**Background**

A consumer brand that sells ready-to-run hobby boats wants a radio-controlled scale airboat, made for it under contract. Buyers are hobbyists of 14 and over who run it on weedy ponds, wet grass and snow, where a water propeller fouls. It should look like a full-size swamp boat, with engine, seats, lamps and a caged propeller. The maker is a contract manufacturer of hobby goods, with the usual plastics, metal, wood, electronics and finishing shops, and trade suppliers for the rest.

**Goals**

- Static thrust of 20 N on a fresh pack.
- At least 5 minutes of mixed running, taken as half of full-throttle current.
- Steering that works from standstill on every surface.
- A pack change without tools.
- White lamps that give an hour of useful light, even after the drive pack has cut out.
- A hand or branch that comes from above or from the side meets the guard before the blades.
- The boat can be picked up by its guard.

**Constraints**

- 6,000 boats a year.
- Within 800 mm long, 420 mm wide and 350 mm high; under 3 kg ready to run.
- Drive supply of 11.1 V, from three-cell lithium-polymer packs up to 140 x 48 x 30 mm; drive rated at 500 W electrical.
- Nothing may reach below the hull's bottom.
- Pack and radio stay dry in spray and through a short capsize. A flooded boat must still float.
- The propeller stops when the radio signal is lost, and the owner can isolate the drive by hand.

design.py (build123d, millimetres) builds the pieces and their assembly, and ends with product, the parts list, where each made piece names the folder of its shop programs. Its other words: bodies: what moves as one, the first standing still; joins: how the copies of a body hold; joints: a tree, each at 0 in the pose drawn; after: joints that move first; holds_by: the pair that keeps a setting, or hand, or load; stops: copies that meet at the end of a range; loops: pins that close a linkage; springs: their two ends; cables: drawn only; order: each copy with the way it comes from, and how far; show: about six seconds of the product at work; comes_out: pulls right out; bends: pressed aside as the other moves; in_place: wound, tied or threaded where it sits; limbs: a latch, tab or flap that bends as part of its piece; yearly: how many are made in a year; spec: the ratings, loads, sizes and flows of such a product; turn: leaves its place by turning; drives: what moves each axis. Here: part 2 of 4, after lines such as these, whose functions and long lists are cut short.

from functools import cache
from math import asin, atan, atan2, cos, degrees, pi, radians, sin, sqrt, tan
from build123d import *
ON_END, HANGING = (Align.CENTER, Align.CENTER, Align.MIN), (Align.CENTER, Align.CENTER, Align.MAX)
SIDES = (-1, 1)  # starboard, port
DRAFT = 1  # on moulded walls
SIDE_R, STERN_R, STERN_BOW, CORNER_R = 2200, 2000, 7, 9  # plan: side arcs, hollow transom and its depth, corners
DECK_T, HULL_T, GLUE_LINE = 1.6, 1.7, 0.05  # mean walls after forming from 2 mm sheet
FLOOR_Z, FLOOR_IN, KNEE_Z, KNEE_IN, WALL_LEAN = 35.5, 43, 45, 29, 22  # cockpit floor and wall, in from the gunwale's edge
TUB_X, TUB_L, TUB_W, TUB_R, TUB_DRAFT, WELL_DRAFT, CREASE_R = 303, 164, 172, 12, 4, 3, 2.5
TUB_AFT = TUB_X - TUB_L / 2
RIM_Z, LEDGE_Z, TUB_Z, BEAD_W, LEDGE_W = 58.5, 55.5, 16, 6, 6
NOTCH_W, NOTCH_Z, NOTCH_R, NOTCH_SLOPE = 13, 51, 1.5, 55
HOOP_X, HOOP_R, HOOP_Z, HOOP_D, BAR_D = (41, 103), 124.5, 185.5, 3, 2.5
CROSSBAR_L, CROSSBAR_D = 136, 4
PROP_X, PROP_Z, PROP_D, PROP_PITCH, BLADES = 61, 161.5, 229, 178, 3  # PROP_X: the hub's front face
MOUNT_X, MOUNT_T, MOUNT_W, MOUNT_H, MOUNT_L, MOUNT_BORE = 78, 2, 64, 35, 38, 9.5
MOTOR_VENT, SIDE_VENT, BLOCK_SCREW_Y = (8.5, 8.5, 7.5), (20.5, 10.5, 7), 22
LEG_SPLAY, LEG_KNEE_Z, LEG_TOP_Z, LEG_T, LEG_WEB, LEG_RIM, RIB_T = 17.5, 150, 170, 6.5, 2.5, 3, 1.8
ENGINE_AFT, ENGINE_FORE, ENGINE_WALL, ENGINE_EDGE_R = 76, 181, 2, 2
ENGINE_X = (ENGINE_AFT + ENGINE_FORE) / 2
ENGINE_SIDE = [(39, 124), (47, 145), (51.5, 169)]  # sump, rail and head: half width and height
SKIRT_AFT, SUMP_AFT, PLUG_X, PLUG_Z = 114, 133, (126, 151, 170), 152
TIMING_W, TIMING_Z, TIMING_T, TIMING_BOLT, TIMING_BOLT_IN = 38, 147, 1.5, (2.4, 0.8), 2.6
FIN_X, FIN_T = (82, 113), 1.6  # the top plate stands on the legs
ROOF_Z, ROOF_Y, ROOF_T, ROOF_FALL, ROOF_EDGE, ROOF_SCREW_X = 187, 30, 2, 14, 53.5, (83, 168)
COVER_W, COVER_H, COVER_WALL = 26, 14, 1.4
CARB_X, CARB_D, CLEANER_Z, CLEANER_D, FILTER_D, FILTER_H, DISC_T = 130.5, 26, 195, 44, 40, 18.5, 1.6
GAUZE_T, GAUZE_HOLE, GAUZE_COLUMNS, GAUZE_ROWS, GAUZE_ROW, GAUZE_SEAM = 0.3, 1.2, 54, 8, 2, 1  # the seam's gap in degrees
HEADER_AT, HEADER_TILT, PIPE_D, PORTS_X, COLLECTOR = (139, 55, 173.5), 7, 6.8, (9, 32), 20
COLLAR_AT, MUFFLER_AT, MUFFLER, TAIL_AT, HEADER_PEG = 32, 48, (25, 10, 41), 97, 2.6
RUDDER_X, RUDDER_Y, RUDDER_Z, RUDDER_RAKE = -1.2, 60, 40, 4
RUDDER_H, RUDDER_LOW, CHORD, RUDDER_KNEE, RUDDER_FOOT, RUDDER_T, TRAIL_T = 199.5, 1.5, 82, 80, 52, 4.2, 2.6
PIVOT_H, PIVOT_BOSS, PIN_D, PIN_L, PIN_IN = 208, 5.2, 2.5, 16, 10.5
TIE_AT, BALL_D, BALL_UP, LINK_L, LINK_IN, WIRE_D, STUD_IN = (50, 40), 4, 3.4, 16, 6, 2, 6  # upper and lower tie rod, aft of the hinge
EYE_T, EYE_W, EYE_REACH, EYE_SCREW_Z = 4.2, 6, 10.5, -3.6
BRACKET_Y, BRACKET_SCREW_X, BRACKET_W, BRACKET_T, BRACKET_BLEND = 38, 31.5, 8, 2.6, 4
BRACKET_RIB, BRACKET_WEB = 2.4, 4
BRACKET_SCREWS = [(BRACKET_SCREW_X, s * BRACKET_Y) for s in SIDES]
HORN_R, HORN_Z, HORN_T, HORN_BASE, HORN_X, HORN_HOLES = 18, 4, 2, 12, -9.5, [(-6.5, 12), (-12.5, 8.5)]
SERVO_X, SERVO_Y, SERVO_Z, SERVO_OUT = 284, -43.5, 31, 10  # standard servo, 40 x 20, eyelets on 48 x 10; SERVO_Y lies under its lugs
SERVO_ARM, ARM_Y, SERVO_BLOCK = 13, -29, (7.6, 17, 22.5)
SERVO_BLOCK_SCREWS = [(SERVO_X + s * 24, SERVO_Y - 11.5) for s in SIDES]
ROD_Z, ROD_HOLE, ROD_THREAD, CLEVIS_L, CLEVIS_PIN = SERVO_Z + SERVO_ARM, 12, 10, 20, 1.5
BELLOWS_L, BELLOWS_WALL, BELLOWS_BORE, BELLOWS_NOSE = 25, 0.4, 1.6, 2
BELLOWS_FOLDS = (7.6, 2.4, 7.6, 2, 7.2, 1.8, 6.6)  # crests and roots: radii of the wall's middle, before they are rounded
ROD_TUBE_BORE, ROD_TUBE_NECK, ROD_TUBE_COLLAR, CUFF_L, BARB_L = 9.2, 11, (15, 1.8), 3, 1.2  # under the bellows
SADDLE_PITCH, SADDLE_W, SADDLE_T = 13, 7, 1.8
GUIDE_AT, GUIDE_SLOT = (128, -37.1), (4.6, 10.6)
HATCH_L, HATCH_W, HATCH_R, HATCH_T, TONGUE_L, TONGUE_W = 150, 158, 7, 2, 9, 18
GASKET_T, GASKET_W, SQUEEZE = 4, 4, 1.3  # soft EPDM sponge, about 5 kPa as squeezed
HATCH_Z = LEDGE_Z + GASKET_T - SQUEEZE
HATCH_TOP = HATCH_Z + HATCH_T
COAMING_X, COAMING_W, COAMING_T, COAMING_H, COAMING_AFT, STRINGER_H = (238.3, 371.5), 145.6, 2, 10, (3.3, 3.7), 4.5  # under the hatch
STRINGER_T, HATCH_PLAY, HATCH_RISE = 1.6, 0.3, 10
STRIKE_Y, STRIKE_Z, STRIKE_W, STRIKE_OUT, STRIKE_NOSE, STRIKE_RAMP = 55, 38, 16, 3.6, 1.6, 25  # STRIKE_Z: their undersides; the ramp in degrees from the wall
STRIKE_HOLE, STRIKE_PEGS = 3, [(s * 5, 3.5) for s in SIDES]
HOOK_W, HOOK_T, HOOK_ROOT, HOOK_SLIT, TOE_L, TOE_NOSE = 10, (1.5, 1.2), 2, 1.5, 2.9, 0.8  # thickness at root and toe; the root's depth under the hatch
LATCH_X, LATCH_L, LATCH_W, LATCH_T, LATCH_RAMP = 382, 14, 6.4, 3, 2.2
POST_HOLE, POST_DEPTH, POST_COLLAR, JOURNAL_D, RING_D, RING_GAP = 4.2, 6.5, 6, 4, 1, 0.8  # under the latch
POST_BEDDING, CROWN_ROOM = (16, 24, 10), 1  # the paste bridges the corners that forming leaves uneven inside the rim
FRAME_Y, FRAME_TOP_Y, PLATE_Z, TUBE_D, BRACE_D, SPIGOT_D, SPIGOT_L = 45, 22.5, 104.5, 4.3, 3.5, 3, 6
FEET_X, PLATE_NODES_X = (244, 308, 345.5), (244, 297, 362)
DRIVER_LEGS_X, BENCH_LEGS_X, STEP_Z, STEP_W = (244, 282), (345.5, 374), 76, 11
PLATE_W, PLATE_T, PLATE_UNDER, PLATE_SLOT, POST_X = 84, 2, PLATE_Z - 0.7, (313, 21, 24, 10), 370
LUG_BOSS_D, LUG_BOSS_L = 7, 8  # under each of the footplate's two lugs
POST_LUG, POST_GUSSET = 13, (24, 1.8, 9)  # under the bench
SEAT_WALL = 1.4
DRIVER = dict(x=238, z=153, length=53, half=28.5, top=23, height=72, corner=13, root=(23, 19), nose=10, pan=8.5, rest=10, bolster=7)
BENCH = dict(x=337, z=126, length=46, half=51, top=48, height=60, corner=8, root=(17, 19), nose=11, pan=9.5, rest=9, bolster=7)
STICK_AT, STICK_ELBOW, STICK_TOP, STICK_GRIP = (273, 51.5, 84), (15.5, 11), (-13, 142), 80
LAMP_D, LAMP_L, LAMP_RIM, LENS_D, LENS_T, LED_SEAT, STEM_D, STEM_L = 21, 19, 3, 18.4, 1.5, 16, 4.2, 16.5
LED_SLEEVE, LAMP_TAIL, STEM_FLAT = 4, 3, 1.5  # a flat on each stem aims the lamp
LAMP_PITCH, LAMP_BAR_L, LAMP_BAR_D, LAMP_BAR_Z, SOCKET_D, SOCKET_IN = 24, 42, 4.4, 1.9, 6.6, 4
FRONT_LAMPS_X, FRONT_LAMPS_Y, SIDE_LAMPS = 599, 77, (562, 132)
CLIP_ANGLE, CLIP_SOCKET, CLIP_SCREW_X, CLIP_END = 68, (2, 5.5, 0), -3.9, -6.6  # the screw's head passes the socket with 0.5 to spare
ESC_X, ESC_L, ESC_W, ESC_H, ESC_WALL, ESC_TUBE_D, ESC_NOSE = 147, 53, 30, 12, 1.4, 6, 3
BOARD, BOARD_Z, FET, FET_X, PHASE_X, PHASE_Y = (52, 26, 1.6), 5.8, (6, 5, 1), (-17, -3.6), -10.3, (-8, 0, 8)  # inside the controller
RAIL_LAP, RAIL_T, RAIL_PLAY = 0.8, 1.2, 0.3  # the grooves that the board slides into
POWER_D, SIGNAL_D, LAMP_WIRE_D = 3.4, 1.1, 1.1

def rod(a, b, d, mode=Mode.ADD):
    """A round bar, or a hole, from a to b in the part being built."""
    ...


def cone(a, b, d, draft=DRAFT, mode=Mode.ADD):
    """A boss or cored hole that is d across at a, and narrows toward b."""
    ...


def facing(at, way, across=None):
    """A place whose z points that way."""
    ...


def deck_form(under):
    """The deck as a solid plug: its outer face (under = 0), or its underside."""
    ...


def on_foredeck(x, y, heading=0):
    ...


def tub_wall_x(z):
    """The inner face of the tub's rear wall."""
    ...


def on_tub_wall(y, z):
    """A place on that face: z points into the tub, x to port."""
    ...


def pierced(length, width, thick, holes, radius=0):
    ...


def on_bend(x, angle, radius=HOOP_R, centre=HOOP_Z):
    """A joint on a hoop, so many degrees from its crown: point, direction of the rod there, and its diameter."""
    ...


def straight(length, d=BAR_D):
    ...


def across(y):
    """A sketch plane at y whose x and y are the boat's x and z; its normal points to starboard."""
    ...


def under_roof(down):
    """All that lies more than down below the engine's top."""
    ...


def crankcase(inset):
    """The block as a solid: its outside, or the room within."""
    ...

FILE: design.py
ROOF_BOSS_Z, REAR_WALL_Z = ROOF_Z - ROOF_T - 5, PROP_Z - 4.5


def roof_bosses(depth, draft):
    """The two lugs under the top plate's screws."""
    with BuildPart() as lugs:
        with BuildSketch(Plane.XY.offset(ROOF_BOSS_Z)):
            for x, wall in zip(ROOF_SCREW_X, (ENGINE_AFT + 1, ENGINE_FORE - 1)):
                with Locations((x, 0)):
                    Circle(2.7)
                with Locations(((x + wall) / 2, 0)):
                    Rectangle(abs(x - wall), 2.4)
        extrude(amount=depth, taper=draft)
    return lugs.part


def header_at(side):
    tilt = radians(HEADER_TILT)
    x, y, z = HEADER_AT
    return facing((x, side * y, z), (0, side * cos(tilt), sin(tilt)), (-side, 0, 0))


@cache
def make_engine_block():
    (_, low), (rail_y, rail_z), (head, _) = ENGINE_SIDE
    with BuildPart() as block:
        add(crankcase(0))
        fillet([e for e in block.edges().group_by(Axis.X)[-1] if abs((e % 0.5).Z) > 0.5], ENGINE_EDGE_R)
        with BuildSketch(Plane.YZ.offset(ENGINE_FORE)):  # timing cover
            with Locations((0, TIMING_Z)):
                Circle(TIMING_W / 2)
                Rectangle(TIMING_W, TIMING_Z - low, align=(Align.CENTER, Align.MAX))
        extrude(amount=TIMING_T)
        with BuildSketch(Plane.YZ.offset(ENGINE_FORE + TIMING_T)):  # its bolt heads
            with Locations((0, TIMING_Z)), PolarLocations(TIMING_W / 2 - TIMING_BOLT_IN, 5, 0, 180, endpoint=True):
                RegularPolygon(TIMING_BOLT[0] / 2, 6)
            with Locations((0, low + 2 * TIMING_BOLT_IN)), GridLocations(TIMING_W - 2 * TIMING_BOLT_IN, 0, 2, 1):
                RegularPolygon(TIMING_BOLT[0] / 2, 6)
        extrude(amount=TIMING_BOLT[1])
        with Locations(((SKIRT_AFT + ENGINE_FORE) / 2, 0, rail_z)):  # sump rail
            Box(ENGINE_FORE - SKIRT_AFT, 2 * rail_y + 3, 1.6)
        for s in SIDES:
            for x in PLUG_X:  # core plugs
                rod((x, s * (rail_y + 1), PLUG_Z), (x, s * head, PLUG_Z), 6.5, Mode.SUBTRACT)
        add(crankcase(ENGINE_WALL), mode=Mode.SUBTRACT)
        add(under_roof(ROOF_T), mode=Mode.INTERSECT)
        with BuildSketch(Plane.XZ):  # room for the legs
            Polygon((ENGINE_AFT - 1, low), (SUMP_AFT + 2, low), (SUMP_AFT - 4, rail_z - 2), (SKIRT_AFT, rail_z - 2), (SKIRT_AFT, LEG_TOP_Z + 0.8), (ENGINE_AFT - 1, LEG_TOP_Z + 0.8), align=None)
        extrude(amount=head + 1, both=True, mode=Mode.SUBTRACT)
        with BuildSketch(Plane.XZ):  # rear wall, open round the motor's screws
            Polygon((ENGINE_AFT, REAR_WALL_Z), (MOUNT_X, REAR_WALL_Z), (MOUNT_X - 0.3, ROOF_Z - ROOF_T - 1), (ENGINE_AFT, ROOF_Z - ROOF_T - 1), align=None)
        extrude(amount=(MOUNT_W - 1) / 2, both=True)
        for z, depth, width in ((low, 1.5, 3.6), (ROOF_BOSS_Z, 2.1, 2.4)):  # rib under the front lug
            with BuildSketch(Plane.XY.offset(z)):
                with Locations((ENGINE_FORE - 1, 0)):
                    Rectangle(depth, width, align=(Align.MAX, Align.CENTER))
        loft(ruled=True)
        rod((ENGINE_AFT, 0, PROP_Z), (MOUNT_X + 1, 0, PROP_Z), 33, Mode.SUBTRACT)
        add(roof_bosses(5, DRAFT))
        for x in ROOF_SCREW_X:
            cone((x, 0, ROOF_BOSS_Z + 5), (x, 0, ROOF_BOSS_Z), 1.8, 0.5, Mode.SUBTRACT)
        for s in SIDES:
            rod((ENGINE_AFT, s * BLOCK_SCREW_Y, PROP_Z), (MOUNT_X, s * BLOCK_SCREW_Y, PROP_Z), 3.4, Mode.SUBTRACT)
            rod((ENGINE_AFT, s * SIDE_VENT[0], PROP_Z + SIDE_VENT[1]), (MOUNT_X, s * SIDE_VENT[0], PROP_Z + SIDE_VENT[1]), SIDE_VENT[2], Mode.SUBTRACT)
            rod((HEADER_AT[0] + s * PORTS_X[0], -head, HEADER_AT[2] - 0.5), (HEADER_AT[0] + s * PORTS_X[0], head, HEADER_AT[2] - 0.5), HEADER_PEG + 0.4, Mode.SUBTRACT)
    return block.part


def cover_at(side):
    return Pos(ENGINE_X, side * ROOF_Y, ROOF_Z) * Rot(-side * ROOF_FALL, 0, 0) * Pos(0, side * COVER_W / 2, 0)


def make_engine_top():
    tracks = [runner(s, t) for s in SIDES for t in SIDES]
    with BuildPart() as top:
        with Locations((ENGINE_X, 0, ROOF_Z)):
            Box(ENGINE_FORE - ENGINE_AFT, 2 * ROOF_EDGE, 20, align=HANGING)
        add(under_roof(0), mode=Mode.INTERSECT)
        add(under_roof(ROOF_T), mode=Mode.SUBTRACT)
        for s in SIDES:
            with BuildSketch(Plane(cover_at(s) * Rot(0, 0, 90) * Rot(90, 0, 0))):  # these locate the valve covers
                Trapezoid(COVER_W - 7.4, 2, 65, align=(Align.CENTER, Align.MIN))
            rib = extrude(amount=0.6, both=True, mode=Mode.PRIVATE)
            add([Pos(t * ((ENGINE_FORE - ENGINE_AFT) / 2 - 5.4), 0, 0) * rib for t in SIDES])
        with BuildPart():
            with BuildSketch(Plane.XY.offset(LEG_TOP_Z + 0.4)):
                with Locations((sum(FIN_X) / 2, 0)), GridLocations(0, MOUNT_W + LEG_T, 1, 2):
                    Rectangle(FIN_X[1] - FIN_X[0], FIN_T - 0.3)
            extrude(amount=ROOF_Z - LEG_TOP_Z, taper=-0.6)
            add(under_roof(ROOF_T - 0.2), mode=Mode.INTERSECT)
        with BuildPart() as manifold:  # inlet runners
            with BuildSketch(Plane.XY.offset(ROOF_Z)):
                add([Pos(CARB_X, 0) * track for track in tracks])
            extrude(amount=2)
            fillet(manifold.edges().group_by(Axis.Z)[-1], 1.6)
        cone((CARB_X, 0, ROOF_Z), (CARB_X, 0, CLEANER_Z), CARB_D + 0.3)
        cone((CARB_X, 0, CLEANER_Z), (CARB_X, 0, ROOF_Z - ROOF_T), CARB_D - 3, 0.5, Mode.SUBTRACT)
        for x in ROOF_SCREW_X:
            rod((x, 0, ROOF_Z), (x, 0, ROOF_Z - ROOF_T), 2.4, Mode.SUBTRACT)
    return top.part


def runner(end, side):
    """Two inlet runners, from the carburettor to one corner of the top plate."""
    with BuildSketch() as tracks:
        for start, bend, port in (((12, 4.6), (27, 10), (37, 24.5)), ((6.5, 13.5), (12, 18), (15, 24.5))):
            with BuildLine(mode=Mode.PRIVATE):
                arc = ThreePointArc(*[(end * x, side * y) for x, y in (start, bend, port)])
            SlotArc(arc, 7.6)
    return tracks.sketch


def cover_dome(inset):
    length = ENGINE_FORE - ENGINE_AFT
    with BuildPart() as dome:
        with BuildSketch():
            RectangleRounded(length - 4 - 2 * inset, COVER_W - 4 - 2 * inset, 3.5 - inset)
        with BuildSketch(Plane.XY.offset(COVER_H - inset)):
            RectangleRounded(length - 13 - 1.4 * inset, COVER_W - 9.5 - 1.6 * inset, 3.5 - inset)
        loft(ruled=True)
        fillet(dome.edges().group_by(Axis.Z)[-1], 2.5 - inset)
    return dome.part


@cache
def make_valve_cover():
    with BuildPart() as cover:
        with BuildSketch():
            RectangleRounded(ENGINE_FORE - ENGINE_AFT, COVER_W, 2.5)
        extrude(amount=COVER_WALL)
        add(cover_dome(0))
        add(cover_dome(COVER_WALL), mode=Mode.SUBTRACT)
    return cover.part


FILTER_BORE = FILTER_D - 2 * GAUZE_T


def turned(*points):
    """A solid of revolution about z through (radius, z) points."""
    with BuildPart() as solid:
        with BuildSketch(Plane.XZ):
            Polygon(*points, align=None)
        revolve(axis=Axis.Z)
    return solid.part


def make_cleaner_base():
    rim, plug, ring = CLEANER_D / 2, (CARB_D - 3.15) / 2, FILTER_BORE / 2 - 0.05
    return turned((plug - 1.3, -2.5), (plug, -2.5), (plug, 0), (rim, 0), (rim, DISC_T - 0.5), (rim - 0.5, DISC_T), (ring, DISC_T), (ring, DISC_T + 1.5),
                  (ring - 1.2, DISC_T + 1.5), (ring - 1.2, DISC_T), (plug - 1.3, DISC_T))


def gauze_holes():
    """Degrees round the band from its seam, and height."""
    pitch = (360 - GAUZE_SEAM) / (GAUZE_COLUMNS + 1.5)
    return [((column + 1 + row % 2 / 2) * pitch, FILTER_H / 2 + (row - (GAUZE_ROWS - 1) / 2) * GAUZE_ROW) for row in range(GAUZE_ROWS) for column in range(GAUZE_COLUMNS)]


@cache
def make_air_filter():
    """A perforated band, which is the motor's air inlet."""
    with BuildPart() as band:
        with BuildSketch(Plane.XZ):
            with Locations((FILTER_BORE / 2, 0)):
                Rectangle(GAUZE_T, FILTER_H, align=(Align.MIN, Align.MIN))
        revolve(axis=Axis.Z, revolution_arc=360 - GAUZE_SEAM)
        with Locations(*[Rot(0, 0, angle) * Pos(FILTER_D / 2, 0, z) * Rot(0, 90, 0) for angle, z in gauze_holes()]):
            Cylinder(GAUZE_HOLE / 2, 4 * GAUZE_T, mode=Mode.SUBTRACT)
    return band.part


def make_cleaner_lid():
    rim, ring = CLEANER_D / 2, FILTER_BORE / 2 - 0.05
    dish = [(14, 0), (12, -1), (8, -1), (6, -0.3), (3.5, -0.3), (2.5, -0.9), (0, -0.9)]
    return turned((ring - 1.2, 0), (ring - 1.2, -1.5), (ring, -1.5), (ring, 0), (rim, 0), (rim, DISC_T - 0.5), (rim - 0.5, DISC_T),
                  *[(r, z + DISC_T) for r, z in dish], *reversed(dish))


def stroke(a, b, width):
    """A round-ended line from a to b in the sketch being drawn."""
    a, b = Vector(a), Vector(b)
    with Locations((a + b) / 2):
        SlotCenterToCenter((b - a).length, width, rotation=degrees(atan2(b.Y - a.Y, b.X - a.X)))


def pipes():
    """The four primaries and the down pipe, flat: x along the boat, y up from the ports."""
    near, far = PORTS_X
    with BuildSketch() as flat:
        stroke((0, -COLLECTOR), (0, -MUFFLER_AT - 1), PIPE_D)
        for s in SIDES:
            stroke((s * far, -0.5), (s * far, -6), PIPE_D)
            stroke((s * far, -6), (0, -COLLECTOR), PIPE_D)
            stroke((s * near, -0.5), (s * near, -COLLECTOR + 4), PIPE_D)
        offset(amount=0.8)  # rounds the crotches
        offset(amount=-0.8)
    return flat.sketch


def muffler_half(inset):
    width, thick, length = MUFFLER
    with BuildPart() as can:
        with BuildSketch(Plane.XZ.offset(MUFFLER_AT)):
            Ellipse(width / 2 - 1.3 * inset, thick / 2 - inset)
        extrude(amount=length)
        with BuildSketch():
            with Locations((0, -MUFFLER_AT - length / 2)):
                Rectangle(2 * width, length - 2 * inset)
        extrude(amount=thick, taper=2, mode=Mode.INTERSECT)
    return can.part


HEADER_DOWELS = [(0, -COLLECTOR), (0, -MUFFLER_AT + 6)]


@cache
def header_half():
    """Half of a header and muffler, on its joint face."""
    with BuildPart() as half:
        extrude(pipes(), amount=PIPE_D / 2 - 0.1)
        fillet(half.edges().group_by(Axis.Z)[-1], PIPE_D / 2 - 0.4)
        rod((0, -COLLAR_AT + 1.2, 0), (0, -COLLAR_AT - 1.2, 0), PIPE_D + 1.8)
        rod((0, -MUFFLER_AT - MUFFLER[2] + 1, 0), (0, -TAIL_AT, 0), PIPE_D)
        rod((0, -TAIL_AT + 2.5, 0), (0, -TAIL_AT, 0), PIPE_D - 2.4, Mode.SUBTRACT)
        split(bisect_by=Plane.XY)
        add(muffler_half(0))
        add(muffler_half(1.4), mode=Mode.SUBTRACT)
    return half.part


def make_header_outer():
    with BuildPart() as header:
        add(header_half())
        for x, y in HEADER_DOWELS:
            rod((x, y, 0), (x, y, 1.8), 2.05, Mode.SUBTRACT)
    return header.part


def port_flanges():
    with BuildSketch() as flanges:
        SlotOverall(2 * PORTS_X[0] + 14, 8.4)
        with GridLocations(2 * PORTS_X[1], 0, 2, 1):
            SlotOverall(15, 8.4)
    return flanges.sketch


def make_header_inner():
    """The half toward the engine, with the port flanges; z points at the block."""
    gap = HEADER_AT[1] - ENGINE_SIDE[2][0]
    with BuildPart() as header:
        add(header_half())
        extrude(pipes() & port_flanges(), amount=gap - 1, dir=(0, 0, 1))
        extrude(Pos(0, 0, gap - 1.6) * port_flanges(), amount=2.2, dir=(0, 0, 1))
        split(bisect_by=Plane(Pos(0, 0, gap / cos(radians(HEADER_TILT))) * Rot(-HEADER_TILT, 0, 0)), keep=Keep.BOTTOM)
        for s in SIDES:
            rod((s * PORTS_X[0], 0, gap - 1), (s * PORTS_X[0], 0, gap + 1.8), HEADER_PEG)
        for x, y in HEADER_DOWELS:
            rod((x, y, 0), (x, y, -1.5), 2)
    return header.part


# ---------------------------------------------------------------- steering
EYE_Z = PIVOT_H + 0.7 + EYE_T / 2


def rudder_at(side):
    """A rudder's frame: z up its hinge from the lower bearing, x forward."""
    return Pos(RUDDER_X, side * RUDDER_Y, RUDDER_Z) * Rot(0, RUDDER_RAKE, 0)


def rudder_sockets():
    """Mouth, bottom and diameter of the holes for the two pins and the two ball studs."""
    upper, lower = TIE_AT
    return [((0, 0, PIVOT_H), (0, 0, PIVOT_H - PIN_IN), PIN_D + 0.05), ((-upper, 0, RUDDER_H), (-upper, 0, RUDDER_H - STUD_IN - 1), 1.6),
            ((0, 0, 0), (0, 0, PIN_IN), PIN_D + 0.05), ((-lower, 0, RUDDER_LOW), (-lower, 0, RUDDER_LOW + STUD_IN + 1), 1.6)]


@cache
def make_rudder():
    with BuildPart() as rudder:
        with BuildSketch() as foil:
            Polygon((RUDDER_T / 2, -RUDDER_T / 2), (RUDDER_T / 2, RUDDER_T / 2), (-20, RUDDER_T / 2), (-CHORD, TRAIL_T / 2), (-CHORD, -TRAIL_T / 2), (-20, -RUDDER_T / 2), align=None)
            fillet(foil.vertices().group_by(Axis.X)[-1], RUDDER_T / 2 - 0.3)
        extrude(amount=PIVOT_H, dir=(0, 0, 1))
        with BuildSketch(Plane.XZ) as outline:
            Polygon((5, RUDDER_LOW), (5, RUDDER_H), (0.1 - CHORD, RUDDER_H), (0.1 - CHORD, RUDDER_KNEE), (-RUDDER_FOOT, RUDDER_LOW), align=None)
            fillet([v for v in outline.vertices() if v.X < 0], 3)
        extrude(amount=RUDDER_T, both=True, mode=Mode.INTERSECT)
        for (mouth, bottom, d), boss in zip(rudder_sockets(), (PIVOT_BOSS, 4.3) * 2):
            rod(mouth, Vector(bottom) + (Vector(bottom) - Vector(mouth)).normalized() * 0.8, boss)
            rod(mouth, bottom, d, Mode.SUBTRACT)
        for x, z in HORN_HOLES:
            rod((x, -RUDDER_T, z), (x, RUDDER_T, z), 2.4, Mode.SUBTRACT)
    return rudder.part


EYE_JAWS = (EYE_REACH - CROSSBAR_D / 2 - 4, EYE_REACH + CROSSBAR_D / 2 + 1.5)


def make_pivot_eye():
    """Straddles the crossbar, and is drawn shut by a screw under it; the origin is the middle of the eye."""
    with BuildPart() as eye:
        with BuildSketch(Plane.XZ) as side:
            with Locations((EYE_JAWS[0], CROSSBAR_D / 2 + 2)):
                Rectangle(EYE_JAWS[1] - EYE_JAWS[0], 10, align=(Align.MIN, Align.MAX))
            fillet(side.vertices().group_by(Axis.Y)[-1], 1.8)
            Rectangle(EYE_REACH, EYE_T, align=(Align.MIN, Align.CENTER))
            with Locations((EYE_REACH, -5)):
                SlotCenterToCenter(10, CROSSBAR_D, rotation=90, mode=Mode.SUBTRACT)
        extrude(amount=EYE_W / 2, both=True)
        Cylinder(EYE_W / 2, EYE_T)
        Cylinder(PIN_D / 2 + 0.1, EYE_T, mode=Mode.SUBTRACT)
        rod((EYE_REACH, 0, EYE_SCREW_Z), (EYE_JAWS[1], 0, EYE_SCREW_Z), 2.4, Mode.SUBTRACT)
        rod((EYE_REACH, 0, EYE_SCREW_Z), (EYE_JAWS[0], 0, EYE_SCREW_Z), 1.75, Mode.SUBTRACT)
    return eye.part


def bracket_relief():
    """Keeps the bracket's arms off the rolled edge of the transom"""
    with BuildPart() as relief:
        with BuildSketch(Plane.XZ):
            with Locations((STERN_BOW + 1.5, FLOOR_Z - 0.1)):
                Trapezoid(7, 0.6, 30, align=(Align.CENTER, Align.MIN))
        extrude(amount=BRACKET_Y + BRACKET_W, both=True)
    return relief.part


def make_rudder_bracket():
    """Carries both lower pins behind the transom; built where it stands on the deck."""
    with BuildPart() as bracket:
        with BuildSketch(Plane.XY.offset(FLOOR_Z)) as outline:
            with Locations((RUDDER_X, 0)):
                Rectangle(BRACKET_W - 1, 2 * RUDDER_Y)
            for x, y in BRACKET_SCREWS:
                with Locations(((x + RUDDER_X) / 2 + 1.5, y)):
                    SlotCenterToCenter(x - RUDDER_X - 1, BRACKET_W)
            fillet([v for v in outline.vertices() if RUDDER_X < v.X < STERN_BOW and abs(v.Y) < RUDDER_Y], BRACKET_BLEND)
        extrude(amount=BRACKET_T)
        with BuildSketch(Plane.XY.offset(FLOOR_Z + BRACKET_T)):  # ribs on the arms
            for x, y in BRACKET_SCREWS:
                with Locations((RUDDER_X, y)):
                    Rectangle(x - RUDDER_X - 5, BRACKET_RIB, align=(Align.MIN, Align.CENTER))
        extrude(amount=BRACKET_RIB)
        for z, depth in ((FLOOR_Z + BRACKET_T, BRACKET_RIB / 2), (FLOOR_Z, -BRACKET_WEB)):  # rib on the cross bar, web under it
            with BuildSketch(Plane.XY.offset(z)):
                with Locations((RUDDER_X, 0)):
                    Rectangle(BRACKET_RIB + 0.2, 2 * RUDDER_Y - 7)
            extrude(amount=depth, taper=DRAFT)
        for s in SIDES:
            cone((RUDDER_X, s * RUDDER_Y, FLOOR_Z), (RUDDER_X, s * RUDDER_Y, RUDDER_Z + 1), 8.6)
        with Locations(rudder_at(-1), rudder_at(1)):
            Cylinder(6, 3, align=ON_END, mode=Mode.SUBTRACT)
            Cylinder(PIN_D / 2 + 0.05, 6, align=HANGING, mode=Mode.SUBTRACT)
        for x, y in BRACKET_SCREWS:
            rod((x, y, FLOOR_Z), (x, y, RUDDER_Z), 3.1, Mode.SUBTRACT)
        add(bracket_relief(), mode=Mode.SUBTRACT)
    return bracket.part


HORN_WALL, HORN_PLATE_T = 4.3, 1.2


def make_horn():
    """In the starboard rudder's frame, on its inner face."""
    low = HORN_Z - HORN_T / 2
    with BuildPart() as horn:
        with BuildSketch(Plane.XY.offset(low)):
            with Locations((HORN_X, RUDDER_T / 2)):
                Rectangle(HORN_BASE, HORN_WALL, align=(Align.CENTER, Align.MIN))
        extrude(amount=HORN_BASE, taper=0.5)
        with BuildSketch(Plane.XY.offset(low)):
            root = RUDDER_T / 2 + HORN_WALL - 0.5
            Polygon((HORN_X - HORN_BASE / 2 + 0.5, root), (HORN_X + HORN_BASE / 2 - 0.5, root), (2.2, HORN_R - 1.1), (-1.9, HORN_R + 1.6), align=None)
            with Locations((0, HORN_R)):
                Circle(2.6)
                Circle(CLEVIS_PIN / 2 + 0.1, mode=Mode.SUBTRACT)
        extrude(amount=HORN_T, dir=(0, 0, 1))
        for x, z in HORN_HOLES:
            rod((x, 0, z), (x, 8, z), 1.75, Mode.SUBTRACT)
    return horn.part


def make_horn_plate():
    middle = HORN_Z - HORN_T / 2 + HORN_BASE / 2
    return pierced(HORN_BASE, HORN_BASE, HORN_PLATE_T, [(x - HORN_X, z - middle, 2.4) for x, z in HORN_HOLES], 2)


ARM_PIN = Vector(SERVO_X + SERVO_OUT, ARM_Y, ROD_Z)
HORN_PIN = (rudder_at(-1) * Pos(0, HORN_R, HORN_Z)).position
ROD_WAY = (HORN_PIN - ARM_PIN).normalized()  # aft
PUSHROD_L = round((HORN_PIN - ARM_PIN).length - 2 * (CLEVIS_L - LINK_IN))
TIE_ROD_L = 2 * (RUDDER_Y - LINK_L + LINK_IN)


def on_pushrod(x):
    return ARM_PIN + ROD_WAY * ((x - ARM_PIN.X) / ROD_WAY.X)


def make_pushrod():
    return straight(PUSHROD_L, WIRE_D)


def make_tie_rod():
    return straight(TIE_ROD_L, WIRE_D)


def make_clevis():
    """z runs from the pin toward the rod; the pin lies along x."""
    with BuildPart() as clevis:
        with BuildSketch(Plane.YZ):
            with Locations((0, 4)):
                SlotCenterToCenter(8, 4.4, rotation=90)
        extrude(amount=2.9, both=True)
        rod((0, 0, 9), (0, 0, CLEVIS_L), 4.2)
        Box(2.8, 6, 15, mode=Mode.SUBTRACT)
        rod((-3, 0, 0), (3, 0, 0), CLEVIS_PIN, Mode.SUBTRACT)
        rod((0, 0, CLEVIS_L), (0, 0, CLEVIS_L - LINK_IN - 2), WIRE_D, Mode.SUBTRACT)
    return clevis.part


def make_ball_stud():
    with BuildPart() as stud:
        with BuildSketch():
            RegularPolygon(2, 6, major_radius=False)
        extrude(amount=1.2)
        rod((0, 0, -STUD_IN), (0, 0, BALL_UP), 2)
        with Locations((0, 0, BALL_UP)):
            Sphere(BALL_D / 2)
    return stud.part


def make_ball_socket():
    """The eye about z, its shank along y."""
    with BuildPart() as socket:
        Cylinder(3.2, 2.4)
        rod((0, 2.5, 0), (0, 6, 0), 2.3)
        rod((0, 5, 0), (0, LINK_L, 0), 3.8)
        Sphere(BALL_D / 2 + 0.03, mode=Mode.SUBTRACT)
        rod((0, LINK_L, 0), (0, LINK_L - LINK_IN - 2, 0), WIRE_D, Mode.SUBTRACT)
    return socket.part


def tie_at(side, upper):
    """The seat of a ball stud on a rudder's top or bottom edge."""
    return rudder_at(side) * (Pos(-TIE_AT[0], 0, RUDDER_H) if upper else Pos(-TIE_AT[1], 0, RUDDER_LOW) * Rot(0, 180, 0))


TUB_OUTSIDE_X = TUB_AFT - (RIM_Z - ROD_Z) * tan(radians(TUB_DRAFT))
WALL_NORMAL = on_tub_wall(0, ROD_Z).z_axis.direction
ON_ROD_TUBE = facing(on_pushrod(tub_wall_x(ROD_Z)), -ROD_WAY, WALL_NORMAL - ROD_WAY * WALL_NORMAL.dot(ROD_WAY))
ROD_TUBE_SEATS = (round(TUB_OUTSIDE_X - tub_wall_x(ROD_Z)) - 1, ROD_TUBE_COLLAR[1])  # the shoulders that the bellows' cuffs go against


def make_rod_tube():
    """Cemented through both walls of the tub's rim, so the pushrod's way doesn't open into the hull. z points forward from the inner wall"""
    r, neck, bore = ROD_HOLE / 2 - 0.05, ROD_TUBE_NECK / 2, ROD_TUBE_BORE / 2
    barbed = lambda seat, way: [(r, seat), (neck, seat), (neck, seat + way * (CUFF_L - BARB_L)), (r, seat + way * (CUFF_L - BARB_L)), (neck, seat + way * CUFF_L), (bore, seat + way * CUFF_L)]
    aft, fore = ROD_TUBE_SEATS
    with BuildPart() as tube:
        rod((0, 0, -fore), (0, 0, fore), ROD_TUBE_COLLAR[0])
        split(bisect_by=Plane(Rot(0, WALL_NORMAL.get_angle(-ROD_WAY), 0)))  # the collar lies on the leaning wall
        rod((0, 0, -fore), (0, 0, fore), ROD_TUBE_NECK, Mode.SUBTRACT)
        add(turned(*barbed(fore, 1), (bore - 0.1, (aft + fore) / 2), *reversed(barbed(aft, -1))))
    return tube.part


def bellows_folds():
    """The middle of the folded wall, from the cuff to the nose."""
    radii = [(ROD_HOLE + BELLOWS_WALL) / 2, *BELLOWS_FOLDS, (WIRE_D + BELLOWS_WALL) / 2 + 0.2]
    step = (BELLOWS_L - BELLOWS_NOSE - CUFF_L) / (len(radii) - 1)
    return [(r, CUFF_L + k * step) for k, r in enumerate(radii)]


@cache
def make_bellows():
    """z runs from the tube's shoulder. The cuff's bead snaps behind the tube's barb, and the nose is stretched onto the rod."""
    folds = bellows_folds()
    (cuff, _), (nose, start) = folds[0], folds[-1]
    with BuildPart() as boot:
        with BuildSketch(Plane.XZ):
            with BuildLine():
                FilletPolyline((cuff, 0.5), *folds, (nose, BELLOWS_L - 0.5), radius=0.6)
                offset(amount=BELLOWS_WALL / 2)
            make_face()
            with Locations((ROD_TUBE_NECK / 2 - 0.15, 0)):
                Rectangle(1.4, CUFF_L - BARB_L, align=(Align.MIN, Align.MIN))
            with Locations((BELLOWS_BORE / 2, start)):
                Rectangle(1.1, BELLOWS_NOSE, align=(Align.MIN, Align.MIN))
        revolve(axis=Axis.Z)
    return boot.part


def saddle(width, height, inner_r):
    """A strap over a rod, with two screw ears along x; the rod lies along y."""
    with BuildPart() as strap:
        with BuildSketch():
            RectangleRounded(SADDLE_PITCH + 7, SADDLE_W, 1.5)
            with GridLocations(SADDLE_PITCH, 0, 2, 1):
                Circle(1.2, mode=Mode.SUBTRACT)
        extrude(amount=SADDLE_T)
        with BuildSketch():
            Rectangle(width + 3.4, SADDLE_W - 0.2)
        extrude(amount=height + 1.6, taper=DRAFT)
        fillet(strap.edges().filter_by(Axis.Y).group_by(Axis.Z)[-1], inner_r + 1.4)
        with BuildSketch(Plane.XZ) as way:
            Trapezoid(width + 2 * height * tan(radians(DRAFT)), height, 90 - DRAFT, align=(Align.CENTER, Align.MIN))
            fillet(way.vertices().group_by(Axis.Y)[-1], inner_r)
        extrude(amount=SADDLE_W, both=True, mode=Mode.SUBTRACT)
    return strap.part


def make_rod_guide():
    return saddle(*GUIDE_SLOT, 1.5)


SERVO_HOLES = [(s * 24, t * 5) for s in SIDES for t in SIDES]


def make_servo_case():
    """Standard servo; z is its output's direction, from under the lugs."""
    with BuildPart() as case:
        with BuildSketch(Plane.XY.offset(-26.5)):
            RectangleRounded(40, 20, 1.5)
        extrude(amount=36)
        with BuildSketch():
            RectangleRounded(54, 18, 1.5)
            with Locations(*SERVO_HOLES):
                Circle(1.25, mode=Mode.SUBTRACT)
        extrude(amount=2.5)
        rod((SERVO_OUT, 0, 9), (SERVO_OUT, 0, 10.5), 13)
        rod((SERVO_OUT, 0, 4), (SERVO_OUT, 0, 10.5), 5.9, Mode.SUBTRACT)
        rod((SERVO_OUT, 0, 4), (SERVO_OUT, 0, 6.1), 12.1, Mode.SUBTRACT)
    return case.part


def spline():
    with BuildSketch() as teeth:  # 25-tooth servo spline
        Polygon(*[((2.9 - 0.25 * (k % 2)) * cos(pi * k / 25), (2.9 - 0.25 * (k % 2)) * sin(pi * k / 25)) for k in range(50)], align=None)
    return teeth.sketch


def make_servo_output():
    with BuildPart() as output:
        rod((0, 0, 4.05), (0, 0, 6.05), 12)
        rod((0, 0, 6), (0, 0, 11), 5.85)
        extrude(Pos(0, 0, 11) * spline(), amount=3, dir=(0, 0, 1))
        rod((0, 0, 14), (0, 0, 8), 3, Mode.SUBTRACT)
    return output.part


def make_servo_arm():
    """In the output's frame; the arm points along -y, which is up."""
    middle = ARM_Y - SERVO_Y
    with BuildPart() as arm:
        rod((0, 0, 11), (0, 0, middle + 1), 9)
        with BuildSketch(Plane.XY.offset(middle - 1)):
            Polygon((-4, 0), (-2.4, -SERVO_ARM), (2.4, -SERVO_ARM), (4, 0), align=None)
            with Locations((0, -SERVO_ARM)):
                Circle(2.5)
            with Locations((0, -SERVO_ARM), (0, 3.5 - SERVO_ARM)):
                Circle(CLEVIS_PIN / 2 + 0.1, mode=Mode.SUBTRACT)
        extrude(amount=2, dir=(0, 0, 1))
        extrude(Pos(0, 0, 11) * spline(), amount=3, dir=(0, 0, 1), mode=Mode.SUBTRACT)
        rod((0, 0, 11), (0, 0, 20), 3.2, Mode.SUBTRACT)
    return arm.part


LUG_PILOTS = [(SERVO_Z - TUB_Z - 5, 5), (SERVO_Z - TUB_Z + 5, 7.6)]  # height and depth


def make_servo_block():
    """The origin is under its own screw; the servo's lug lies on its +y face."""
    length, depth, height = SERVO_BLOCK
    face = SERVO_Y - SERVO_BLOCK_SCREWS[0][1]
    with BuildPart() as block:
        with BuildSketch():
            with Locations((0, face + 1)):
                Rectangle(length, depth + 1, align=(Align.CENTER, Align.MAX))
        extrude(amount=height, taper=0.6)
        split(bisect_by=Plane.XZ.offset(-face))
        with BuildSketch():
            with Locations((0, face - 4.4)):
                Rectangle(length - 3.2, depth - 6, align=(Align.CENTER, Align.MAX))
        extrude(amount=height - 4.4, taper=0.6, mode=Mode.SUBTRACT)
        rod((0, 0, height - 4.4), (0, 0, height), 3.1, Mode.SUBTRACT)
        for z, deep in LUG_PILOTS:
            rod((0, face, z), (0, face - deep, z), 1.8, Mode.SUBTRACT)
    return block.part


# ---------------------------------------------------------------- hatch and seats
STRIKE_SLOPE = WELL_DRAFT + DRAFT
HATCH_WAY = Vector(cos(radians(HATCH_RISE)), 0, sin(radians(HATCH_RISE)))  # its front is lifted over the latch, and it is drawn off the strikes this way

HATCH_PIVOT = Vector(tub_wall_x(STRIKE_Z) + STRIKE_OUT, 0, (STRIKE_Z + HATCH_Z) / 2)  # as it tips, the toes slide forward and its rear edge aft
HATCH_TILT, HATCH_DRAW = 4.5, 8  # then it is off the strikes, and lifts straight out


def hatch_holes():
    return [(x - TUB_X, s * FRAME_Y) for s in SIDES for x in FEET_X]


def hatch_outline():
    with BuildSketch() as outline:
        RectangleRounded(HATCH_L, HATCH_W, HATCH_R)
        with Locations((-HATCH_L / 2, 0)):  # the tongue over the controller's leads
            RectangleRounded(2 * TONGUE_L, TONGUE_W, 1.5)
        fillet([v for v in outline.vertices() if abs(v.X + HATCH_L / 2) < 0.01 and abs(v.Y) < TONGUE_W], 1)
    return outline.sketch


def make_hatch():
    with BuildPart() as hatch:
        with BuildSketch():
            add(hatch_outline())
            with Locations(*hatch_holes()):
                Circle(SPIGOT_D / 2 + 0.05, mode=Mode.SUBTRACT)
        extrude(amount=HATCH_T)
    return hatch.part


def gasket_outline():
    with BuildSketch() as ring:
        RectangleRounded(HATCH_L, HATCH_W, HATCH_R)
        RectangleRounded(HATCH_L - 2 * GASKET_W, HATCH_W - 2 * GASKET_W, HATCH_R - 1, mode=Mode.SUBTRACT)
    return ring.sketch


def make_gasket():
    with BuildPart() as gasket:
        extrude(gasket_outline(), amount=GASKET_T)
    return gasket.part


NOTCH_LEADS_Z, NOTCH_LEADS_Y = NOTCH_Z + POWER_D / 2 + 0.5, 4.2


def make_lead_seal():
    """Sealant beds the controller's leads and fills the notch flush with the ledge, so the gasket runs unbroken over it and the gutter drains aft"""
    drop = LEDGE_Z - NOTCH_Z
    with BuildPart() as seal:
        with BuildSketch(Plane.YZ.offset(TUB_AFT + BEAD_W + 0.5)) as notch:
            with Locations((0, NOTCH_Z)):
                Trapezoid(NOTCH_W + 2 * drop / tan(radians(NOTCH_SLOPE)), drop, NOTCH_SLOPE, rotation=180, align=(Align.CENTER, Align.MAX))
            fillet(notch.vertices().group_by(Axis.Y)[0], NOTCH_R)
        extrude(amount=LEDGE_W - 1)
    return seal.part


def hook_side():
    """A hook in x and z, from its toe's tip over the top and round its sloping sole."""
    aft, (root, tip), hang = COAMING_X[0], HOOK_T, HATCH_Z - HOOK_ROOT
    under = lambda x: STRIKE_Z + (x - tub_wall_x(STRIKE_Z)) * tan(radians(STRIKE_SLOPE)) - 0.03
    toe, heel = aft - TOE_L, aft - 0.2
    sole = under(toe) - TOE_NOSE - (heel - toe)
    return [(toe, under(toe)), (heel, under(heel)), (aft, HATCH_Z), (aft + root + 0.8, HATCH_Z), (aft + root + 0.8, hang), (aft + root + 0.2, hang - 0.4), (aft + root, hang - 1.2),
            (heel + tip, sole), (heel, sole), (toe + 0.05, under(toe) - TOE_NOSE)]


@cache
def make_coaming():
    """Cemented under the hatch, it keeps the sheet flat on the gasket, takes the seat frames' feet and hooks under the strikes"""
    aft, fore = COAMING_X
    top, middle = Plane.XY.offset(HATCH_Z), (aft + fore) / 2
    with BuildPart() as coaming:
        with BuildSketch(top):
            with Locations((middle, 0)):
                RectangleRounded(fore - aft, COAMING_W, 7)
        extrude(amount=-COAMING_H, taper=DRAFT)
        with BuildSketch(top):
            with Locations((fore - COAMING_T, 0)):
                RectangleRounded(fore - aft - COAMING_T - COAMING_AFT[0], COAMING_W - 2 * COAMING_T, 7 - COAMING_T, align=(Align.MAX, Align.CENTER))
        extrude(amount=-COAMING_H, taper=-DRAFT, mode=Mode.SUBTRACT)
        with BuildSketch(Plane.YZ.offset(aft - 1)):  # clear of the leads and the bellows
            with Locations((0, HATCH_Z - COAMING_AFT[1])):
                Trapezoid(2 * FRAME_Y - 8, COAMING_H, 80, align=(Align.CENTER, Align.MAX))
        extrude(amount=COAMING_AFT[0] + 2, mode=Mode.SUBTRACT)
        with BuildSketch(top):
            with Locations((middle, 0)), GridLocations(0, 2 * FRAME_Y, 1, 2):
                Rectangle(fore - aft - COAMING_T, STRINGER_T)
        extrude(amount=-STRINGER_H, taper=DRAFT)
        reach = TUB_X - tub_wall_x(HATCH_Z - COAMING_H) - HATCH_PLAY
        with BuildSketch(top):  # buffers against the tub's walls take a push on the seats off the hooks and the latch
            for wall, end in ((aft + 1, TUB_X - reach), (fore - 1, TUB_X + reach)):
                with Locations(((wall + end) / 2, 0)), GridLocations(0, 2 * FRAME_Y, 1, 2):
                    Rectangle(abs(end - wall), STRINGER_T)
        extrude(amount=-COAMING_H, taper=DRAFT)
        for x, y in hatch_holes():
            cone((TUB_X + x, y, HATCH_Z), (TUB_X + x, y, HATCH_Z - STRINGER_H), 2 * SPIGOT_D + 0.4)
            cone((TUB_X + x, y, HATCH_Z - STRINGER_H), (TUB_X + x, y, HATCH_Z), SPIGOT_D + 0.2, 0.6, Mode.SUBTRACT)
        with BuildSketch(Plane.YZ.offset(aft - 1)):  # the hooks spring in these gaps
            with Locations((0, HATCH_Z - HOOK_ROOT)), GridLocations(2 * STRIKE_Y, 0, 2, 1):
                Trapezoid(HOOK_W + 2 * HOOK_SLIT + 2 * COAMING_H * tan(radians(DRAFT)), COAMING_H, 90 - DRAFT, align=(Align.CENTER, Align.MAX))
        extrude(amount=COAMING_AFT[0] + 2, mode=Mode.SUBTRACT)
        with BuildPart():
            with BuildSketch(Plane.XZ):
                Polygon(*hook_side(), align=None)
            extrude(amount=COAMING_W / 2, both=True)
            with BuildSketch(top):
                with Locations((aft, 0)), GridLocations(0, 2 * STRIKE_Y, 1, 2):
                    Rectangle(20, HOOK_W)
            extrude(amount=-30, taper=DRAFT, mode=Mode.INTERSECT)
    return coaming.part


def make_strike():
    """Cemented to the tub's rear wall, where its two pegs set it level and plug their holes; y is up from its underside"""
    land = 0.5
    top = STRIKE_NOSE + (STRIKE_OUT - land) / tan(radians(STRIKE_RAMP))
    with BuildPart() as strike:
        with BuildSketch():
            Rectangle(STRIKE_W, top, align=(Align.CENTER, Align.MIN))
        extrude(amount=STRIKE_OUT, taper=DRAFT)
        split(bisect_by=Plane(Pos(0, STRIKE_NOSE, STRIKE_OUT) * Rot(-STRIKE_RAMP, 0, 0)), keep=Keep.BOTTOM)
        with Locations(*STRIKE_PEGS):
            Cylinder(STRIKE_HOLE / 2 - 0.05, DECK_T + 0.6, align=HANGING)
    return strike.part


POST_TOP = HATCH_TOP + LATCH_T


def post_shank():
    with BuildPart() as shank:
        cone((0, 0, 0), (0, 0, -POST_DEPTH), POST_HOLE - 0.06, 0.5)
    return shank.part


def make_latch_post():
    """Set into the tub's rim, and blind, so the hull stays shut; the latch's screw seats on its journal. The origin is on the rim"""
    top = POST_TOP - RIM_Z
    with BuildPart() as post:
        Cylinder(POST_COLLAR / 2, HATCH_TOP - RING_GAP - RIM_Z, align=ON_END)
        cone((0, 0, 0), (0, 0, top), JOURNAL_D, 0.5)
        add(post_shank())
        cone((0, 0, top), (0, 0, 1 - POST_DEPTH), 1.85, 0.5, Mode.SUBTRACT)
    return post.part


def make_post_bedding():
    """Run in between the rim's two walls while the deck lies upside down, it seals and holds the latch post, which the sheet alone is too thin to carry"""
    with BuildPart() as resin:
        with Locations((LATCH_X, 0, RIM_Z)):
            Box(*POST_BEDDING, align=HANGING)
        add(Pos(0, 0, -CROWN_ROOM) * deck_form(DECK_T), mode=Mode.INTERSECT)
        add(Pos(LATCH_X, 0, RIM_Z) * post_shank(), mode=Mode.SUBTRACT)
    return resin.part


def make_latch():
    """The origin is on its axis, level with the hatch's top; the tab reaches aft, and its ramped flanks draw the hatch down."""
    with BuildPart() as latch:
        with BuildSketch(Plane.XY.offset(LATCH_RAMP)) as outline:
            with Locations((LATCH_W / 2, 0)):
                SlotOverall(LATCH_L + LATCH_W / 2, LATCH_W, align=(Align.MAX, Align.CENTER))
        extrude(amount=LATCH_T - LATCH_RAMP)
        extrude(outline.sketch, amount=-LATCH_RAMP, taper=51)
        Cylinder(POST_COLLAR / 2, LATCH_RAMP, align=ON_END)
        Cylinder(JOURNAL_D / 2 + 0.1, 2 * LATCH_T, mode=Mode.SUBTRACT)
    return latch.part


def seat_bottom(seat, x):
    """The seat's underside rises forward by its draft."""
    return seat["z"] + (x - seat["x"]) * tan(radians(DRAFT))


def seat_frame(stick):
    """The port side of the seat frame, built where it stands on the hatch."""
    low = [Vector(x, FRAME_Y, HATCH_TOP) for x in FEET_X]
    mid = [Vector(x, FRAME_Y, PLATE_Z) for x in PLATE_NODES_X]
    driver = [Vector(x, FRAME_TOP_Y, seat_bottom(DRIVER, x)) for x in DRIVER_LEGS_X]
    bench = [Vector(x, FRAME_Y, seat_bottom(BENCH, x)) for x in BENCH_LEGS_X]
    up = Vector(0, 0, 1)
    with BuildPart() as frame:
        for a, b in ((low[0] + up, mid[0]), (mid[0], driver[0] - up * 2.2), (low[1] + up * 2.2, mid[1]), (mid[1], driver[1] - up * 2.2), (low[2] + up, bench[0] - up)):
            rod(a, b, TUBE_D - 0.2)
        rod(low[2] + up * 3, mid[2], TUBE_D - 0.4)
        rod(mid[2], bench[1] - up * 2.2, TUBE_D - 0.4)
        for a, b, d in ((mid[0], mid[2], BRACE_D + 0.1), (mid[0], low[1] + up * 2.2, BRACE_D), (low[0] + up * 3, mid[1], BRACE_D - 0.1)):
            rod(a, b, d)
        with Locations(*mid):
            Sphere(TUBE_D / 2 + 0.1, rotation=(90, 0, 0))
        for ends, way, length in ((low, up, SPIGOT_L), (driver + bench, -up, 2 * SEAT_WALL)):  # collars, and spigots into hatch and seats
            for at in ends:
                rod(at, at + way * 3.6, TUBE_D + 0.3)
                rod(at, at - way * length, SPIGOT_D)
        with BuildSketch(across(FRAME_Y)):  # ledge for the footplate
            with Locations(((mid[0].X + mid[2].X) / 2, PLATE_UNDER + 0.03)):
                Rectangle(mid[2].X - mid[0].X - 8, 1.4, align=(Align.CENTER, Align.MAX))
        extrude(amount=5.5, taper=0.6)
        aft = low[1].X + (mid[1].X - low[1].X) * (STEP_Z - HATCH_TOP) / (PLATE_Z - HATCH_TOP)
        with BuildSketch(across(FRAME_Y)):  # boarding step
            with Locations(((aft + low[2].X + 4) / 2, STEP_Z)):
                RectangleRounded(low[2].X + 4 - aft + 2, 2.8, 1)
        extrude(amount=-STEP_W, taper=DRAFT)
        if stick:
            x, y, z = STICK_AT
            rod((x, FRAME_Y, z), (x, FRAME_Y - 2.5, z), 5.6)
            cone((x, FRAME_Y, z), (x, y - 1.8, z), 5.6)
            cone((x, y - 1.8, z), (x, FRAME_Y - 2.5, z), 1.8, 0.5, Mode.SUBTRACT)
    return frame.part


@cache
def make_port_frame():
    return seat_frame(True)


@cache
def make_starboard_frame():
    with BuildPart() as frame:
        add(seat_frame(False).mirror(Plane.XZ))
    return frame.part


def make_footplate():
    aft, _, fore = PLATE_NODES_X
    post = seat_bottom(BENCH, POST_X) - 0.06
    with BuildPart() as plate:
        with BuildSketch(Plane.XY.offset(PLATE_UNDER)):
            with Locations(((aft + fore) / 2, 0)):
                Rectangle(fore - aft + 2, PLATE_W)
            for x, edge, width in ((POST_X, fore, POST_LUG), (aft - 8, aft, 8)):  # lugs
                stroke((edge, 0), (x, 0), width)
            with Locations(PLATE_SLOT[:2]):
                Rectangle(*PLATE_SLOT[2:], mode=Mode.SUBTRACT)
        extrude(amount=PLATE_T)
        with Locations(*[(x, 0, PLATE_UNDER + PLATE_T) for x in (aft + 0.5, fore - 0.5)]):  # cross rails
            Box(2.4, PLATE_W - 4, 1, align=ON_END)
        for x in (aft - 8, POST_X):
            cone((x, 0, PLATE_UNDER), (x, 0, PLATE_UNDER - LUG_BOSS_L), LUG_BOSS_D)
        cone((aft - 8, 0, PLATE_UNDER - LUG_BOSS_L), (aft - 8, 0, PLATE_UNDER + PLATE_T), 3.4, mode=Mode.SUBTRACT)
        cone((POST_X, 0, PLATE_UNDER + PLATE_T), (POST_X, 0, post), 7)  # post under the bench
        with BuildPart():  # its gusset
            with BuildSketch(Plane.XY.offset(PLATE_UNDER + PLATE_T)):
                with Locations((POST_X - 2.5, 0)):
                    Rectangle(POST_GUSSET[0], POST_GUSSET[1], align=(Align.MAX, Align.CENTER))
            extrude(amount=POST_GUSSET[2], taper=DRAFT)
            split(bisect_by=Plane((POST_X - 2.5, 0, PLATE_UNDER + PLATE_T + POST_GUSSET[2]), z_dir=(-POST_GUSSET[2], 0, POST_GUSSET[0])), keep=Keep.BOTTOM)
        cone((POST_X, 0, post), (POST_X, 0, post - 9), 2.4, 0.5, Mode.SUBTRACT)
        cone((POST_X, 0, PLATE_UNDER - LUG_BOSS_L), (POST_X, 0, post - 11), 4, mode=Mode.SUBTRACT)
    return plate.part


def seat_front(seat, inset, low, top, corner):
    """The seat from ahead, drawn in by inset."""
    lean = (seat["half"] - seat["top"]) / seat["height"]
    half = lambda z: seat["half"] - inset - lean * z
    with BuildSketch() as front:
        Polygon((-half(low), low), (half(low), low), (half(top), top), (-half(top), top), align=None)
        fillet(front.vertices().group_by(Axis.Y)[-1], corner)
        fillet(front.vertices().group_by(Axis.Y)[0], 2.5)
    return front.sketch


def seat_body(seat, wall):
    """A seat as a solid, or the room within it; the origin is the middle of its back's lower edge."""
    length, height, (root_x, root_z) = seat["length"], seat["height"], seat["root"]
    with BuildPart() as body:
        extrude(Plane.YZ * seat_front(seat, wall, wall, height - wall, seat["corner"] - wall), amount=length + 1, dir=(1, 0, 0), taper=DRAFT)
        with BuildSketch(Plane.XZ) as side:
            Polygon((-5, -5), (length, -5), (length, seat["nose"]), (root_x, root_z), (7, height + 2), (-5, height + 2), align=None)
            if wall:
                offset(amount=-wall, kind=Kind.INTERSECTION)
            fillet(side.vertices().sort_by_distance((length, seat["nose"]))[0], 6 - wall)
            fillet(side.vertices().sort_by_distance((root_x, root_z))[0], 4 + wall)
        extrude(amount=seat["half"], both=True, mode=Mode.INTERSECT)
        ahead = body.faces().filter_by(lambda f: f.normal_at().X > 0.1 and abs(f.normal_at().Y) < 0.01)
        fillet([e for f in ahead for e in f.edges() if sum(e in g.edges() for g in ahead) == 1], 2.4 - wall)
        with BuildPart(mode=Mode.SUBTRACT):  # the hollow that one sits in
            rim = seat["bolster"] - wall - 1
            extrude(Plane.YZ.offset(length + 1) * seat_front(seat, rim, seat["pan"] - wall, height - rim, seat["corner"] - 5 + wall), amount=length, dir=(-1, 0, 0), taper=DRAFT)
            split(bisect_by=Plane((seat["rest"] - wall, 0, seat["pan"]), z_dir=(height, 0, seat["rest"] - 4.4)))
    return body.part


def seat_holes(seat, legs, y):
    return [(x - seat["x"], s * y) for x in legs for s in SIDES]


def seat_shell(seat, holes):
    with BuildPart() as shell:
        add(seat_body(seat, 0))
        add(seat_body(seat, SEAT_WALL), mode=Mode.SUBTRACT)
        for x, y in holes:
            rod((x, y, -1), (x, y, 3), SPIGOT_D + 0.1, Mode.SUBTRACT)
    return shell.part


@cache
def make_driver_seat():
    return seat_shell(DRIVER, seat_holes(DRIVER, DRIVER_LEGS_X, FRAME_TOP_Y))


@cache
def make_bench():
    x = POST_X - BENCH["x"]
    with BuildPart() as bench:
        add(seat_shell(BENCH, seat_holes(BENCH, BENCH_LEGS_X, FRAME_Y) + [(x, 0)]))
        rod((x, 0, 5), (x, 0, BENCH["pan"] + 2), 6.5, Mode.SUBTRACT)  # for the screwdriver
    return bench.part


def seat_back(seat):
    """The flat panel that closes a seat from behind, with a lip that goes into it; z points forward."""
    lip = lambda inset: seat_front(seat, inset, inset, seat["height"] - inset, seat["corner"] - inset)
    with BuildPart() as panel:
        extrude(lip(0), amount=SEAT_WALL, dir=(0, 0, -1))
        extrude(lip(SEAT_WALL + 0.1) - lip(SEAT_WALL + 1.1), amount=1, dir=(0, 0, 1))
    return panel.part


def make_driver_back():
    return seat_back(DRIVER)


def make_bench_back():
    return seat_back(BENCH)


def make_stick():
    """The dummy rudder lever, flat in XY, its pivot along z."""
    elbow, top = Vector(*STICK_ELBOW), Vector(*STICK_TOP)
    with BuildPart() as stick:
        Cylinder(3.5, 3.6)
        rod((0, 0, 0), elbow, 3.3)
        rod(elbow, top, 3.5)
        with Locations(elbow):
            Sphere(1.9)
        rod(top, top + (elbow - top).normalized() * STICK_GRIP, 4.4)
        Cylinder(1.2, 4, mode=Mode.SUBTRACT)
    return stick.part


# ---------------------------------------------------------------- lamps
def lamp_bars():
    """x is the way that the lamps shine, z is up from the foredeck."""
    return [on_foredeck(FRONT_LAMPS_X, k * FRONT_LAMPS_Y) for k in (-1, 0, 1)] + [on_foredeck(SIDE_LAMPS[0], s * SIDE_LAMPS[1], s * 90) for s in SIDES]


def clip_at(side):
    """On the front main hoop: x forward, y outward on the port side, z along the rod."""
    at, tangent, _ = on_bend(HOOP_X[1], side * CLIP_ANGLE)
    return facing(at, tangent * side, (1, 0, 0))


def clip_socket(side):
    """The foot of the lamp's stem in a clip, and the way that it points."""
    tilt = radians(90 - CLIP_ANGLE)
    x, y, z = CLIP_SOCKET
    way = Vector(0, side * sin(tilt), cos(tilt))
    return Vector(x, side * y, z) + way * 2.5, way


def lamps():
    """Each lamp's place: z is its beam, -y its stem."""
    ahead = facing((LAMP_RIM, 0, STEM_L), (1, 0, 0), (0, 1, 0))
    places = [bar * Pos(0, s * LAMP_PITCH / 2, LAMP_BAR_Z + 0.3) * ahead for bar in lamp_bars() for s in SIDES]
    return places + [Pos((clip_at(s) * Pos(clip_socket(s)[0])).position) * ahead for s in SIDES]


@cache
def make_lamp_cup():
    r, bore = LAMP_D / 2, LED_SLEEVE / 2 + 0.1
    with BuildPart() as cup:
        with BuildSketch(Plane.XZ):
            with BuildLine():
                Polyline((LENS_D / 2 - 0.6, -LENS_T), (LENS_D / 2, -LENS_T), (LENS_D / 2, 0), (r - 0.2, 0), (r, -LAMP_RIM))
                ThreePointArc((r, -LAMP_RIM), (r - 2.1, -11), (5.4, 1 - LAMP_L))
                Polyline((5.4, 1 - LAMP_L), (bore + 1.2, -LAMP_L), (bore + 1, -LAMP_L - LAMP_TAIL), (bore, -LAMP_L - LAMP_TAIL), (bore + 0.1, -LED_SEAT), (3, -LED_SEAT), (3, 1 - LED_SEAT), (4.8, 1 - LED_SEAT))
                ThreePointArc((4.8, 1 - LED_SEAT), (r - 3.3, -9), (LENS_D / 2 - 0.6, -LENS_T))
            make_face()
        revolve(axis=Axis.Z)
        rod((0, 1.2 - r, -LAMP_RIM), (0, -STEM_L, -LAMP_RIM), STEM_D)
        with Locations((0, -STEM_L, -LAMP_RIM - STEM_FLAT)):
            Box(STEM_D, 2 * SOCKET_IN + 0.4, STEM_D, align=HANGING, mode=Mode.SUBTRACT)
    return cup.part


@cache
def make_lens():
    with BuildPart() as lens:
        Cylinder(LENS_D / 2 - 0.05, LENS_T, align=HANGING)
        with BuildSketch(Plane.YZ):  # flutes
            with Locations((0, 1.6)), GridLocations(2.4, 0, 7, 1):
                Circle(1.9)
        extrude(amount=LENS_D, both=True, mode=Mode.SUBTRACT)
    return lens.part


def stem_socket(mouth, bottom):
    """The room for a lamp's stem, with a flat on its -x side."""
    with BuildPart() as room:
        cone(mouth, bottom, STEM_D + 0.15, 0.6)
        split(bisect_by=Plane.YZ.offset(Vector(mouth).X - STEM_FLAT - 0.05))
    return room.part


@cache
def make_lamp_bar():
    with BuildPart() as bar:
        rod((0, -LAMP_BAR_L / 2, LAMP_BAR_Z), (0, LAMP_BAR_L / 2, LAMP_BAR_Z), LAMP_BAR_D)
        for s in SIDES:
            y, floor = s * LAMP_PITCH / 2, LAMP_BAR_Z + 0.3
            rod((0, s * (SADDLE_W / 2 + 0.1), LAMP_BAR_Z), (0, s * (SADDLE_W / 2 + 1.3), LAMP_BAR_Z), LAMP_BAR_D + 1.2)  # collars beside the saddle
            cone((0, y, LAMP_BAR_Z), (0, y, floor + SOCKET_IN), SOCKET_D)
            add(stem_socket((0, y, floor + SOCKET_IN), (0, y, floor)), mode=Mode.SUBTRACT)
        split(bisect_by=Plane.XY)
    return bar.part


@cache
def make_lamp_saddle():
    return saddle(LAMP_BAR_D + 0.05, LAMP_BAR_Z + LAMP_BAR_D / 2, LAMP_BAR_D / 2 - 0.1)


CLIP_JAWS, CLIP_DRAFT = (-5.9, 3.4), 0.6
CLIP_SEAT = CLIP_JAWS[1] - (CLIP_SOCKET[0] - CLIP_SCREW_X) * tan(radians(CLIP_DRAFT))  # under the screw's head


def make_port_clip():
    """Straddles the hoop from ahead, and is drawn shut by a screw behind it."""
    foot, way = clip_socket(1)
    with BuildPart() as clip:
        with BuildSketch(Plane.YZ.offset(CLIP_SOCKET[0])):
            with Locations((sum(CLIP_JAWS) / 2, 0)):
                Rectangle(CLIP_JAWS[1] - CLIP_JAWS[0], 6)
        face = clip.pending_faces[0]
        extrude(amount=2)
        extrude(face, amount=CLIP_SOCKET[0] - CLIP_END, dir=(-1, 0, 0), taper=CLIP_DRAFT)
        rod(foot - way * 3.5, foot + way * SOCKET_IN, SOCKET_D)
        with BuildSketch():
            with Locations((-5, 0)):
                SlotCenterToCenter(10, HOOP_D + 0.1)
        extrude(amount=12, both=True, mode=Mode.SUBTRACT)
        add(stem_socket(foot + way * SOCKET_IN, foot - way * 1.5), mode=Mode.SUBTRACT)
        rod((CLIP_SCREW_X, 0, 0), (CLIP_SCREW_X, 4, 0), 2.4, Mode.SUBTRACT)
        rod((CLIP_SCREW_X, 0, 0), (CLIP_SCREW_X, -6, 0), 1.8, Mode.SUBTRACT)
    return clip.part


def make_starboard_clip():
    with BuildPart() as clip:
        add(make_port_clip().mirror(Plane.XZ))
    return clip.part


# ---------------------------------------------------------------- speed controller: the origin is under the middle of its case
POWER_Z = BOARD_Z - POWER_D / 2 - 0.7


def esc_bore():
    """The room in the case's section, with a groove for each edge of the board."""
    wide, groove = ESC_W - 2 * ESC_WALL, BOARD[2] + RAIL_PLAY
    with BuildSketch() as bore:
        with Locations((0, ESC_H / 2)):
            RectangleRounded(wide, ESC_H - 2 * ESC_WALL, 0.6)
        with Locations((0, BOARD_Z + BOARD[2] / 2)):
            with GridLocations(wide, 0, 2, 1):
                RectangleRounded(wide - BOARD[1] + 2 * RAIL_LAP, groove + 2 * RAIL_T, 0.4, mode=Mode.SUBTRACT)
            Rectangle(BOARD[1] + RAIL_PLAY, groove)
    return bore.sketch
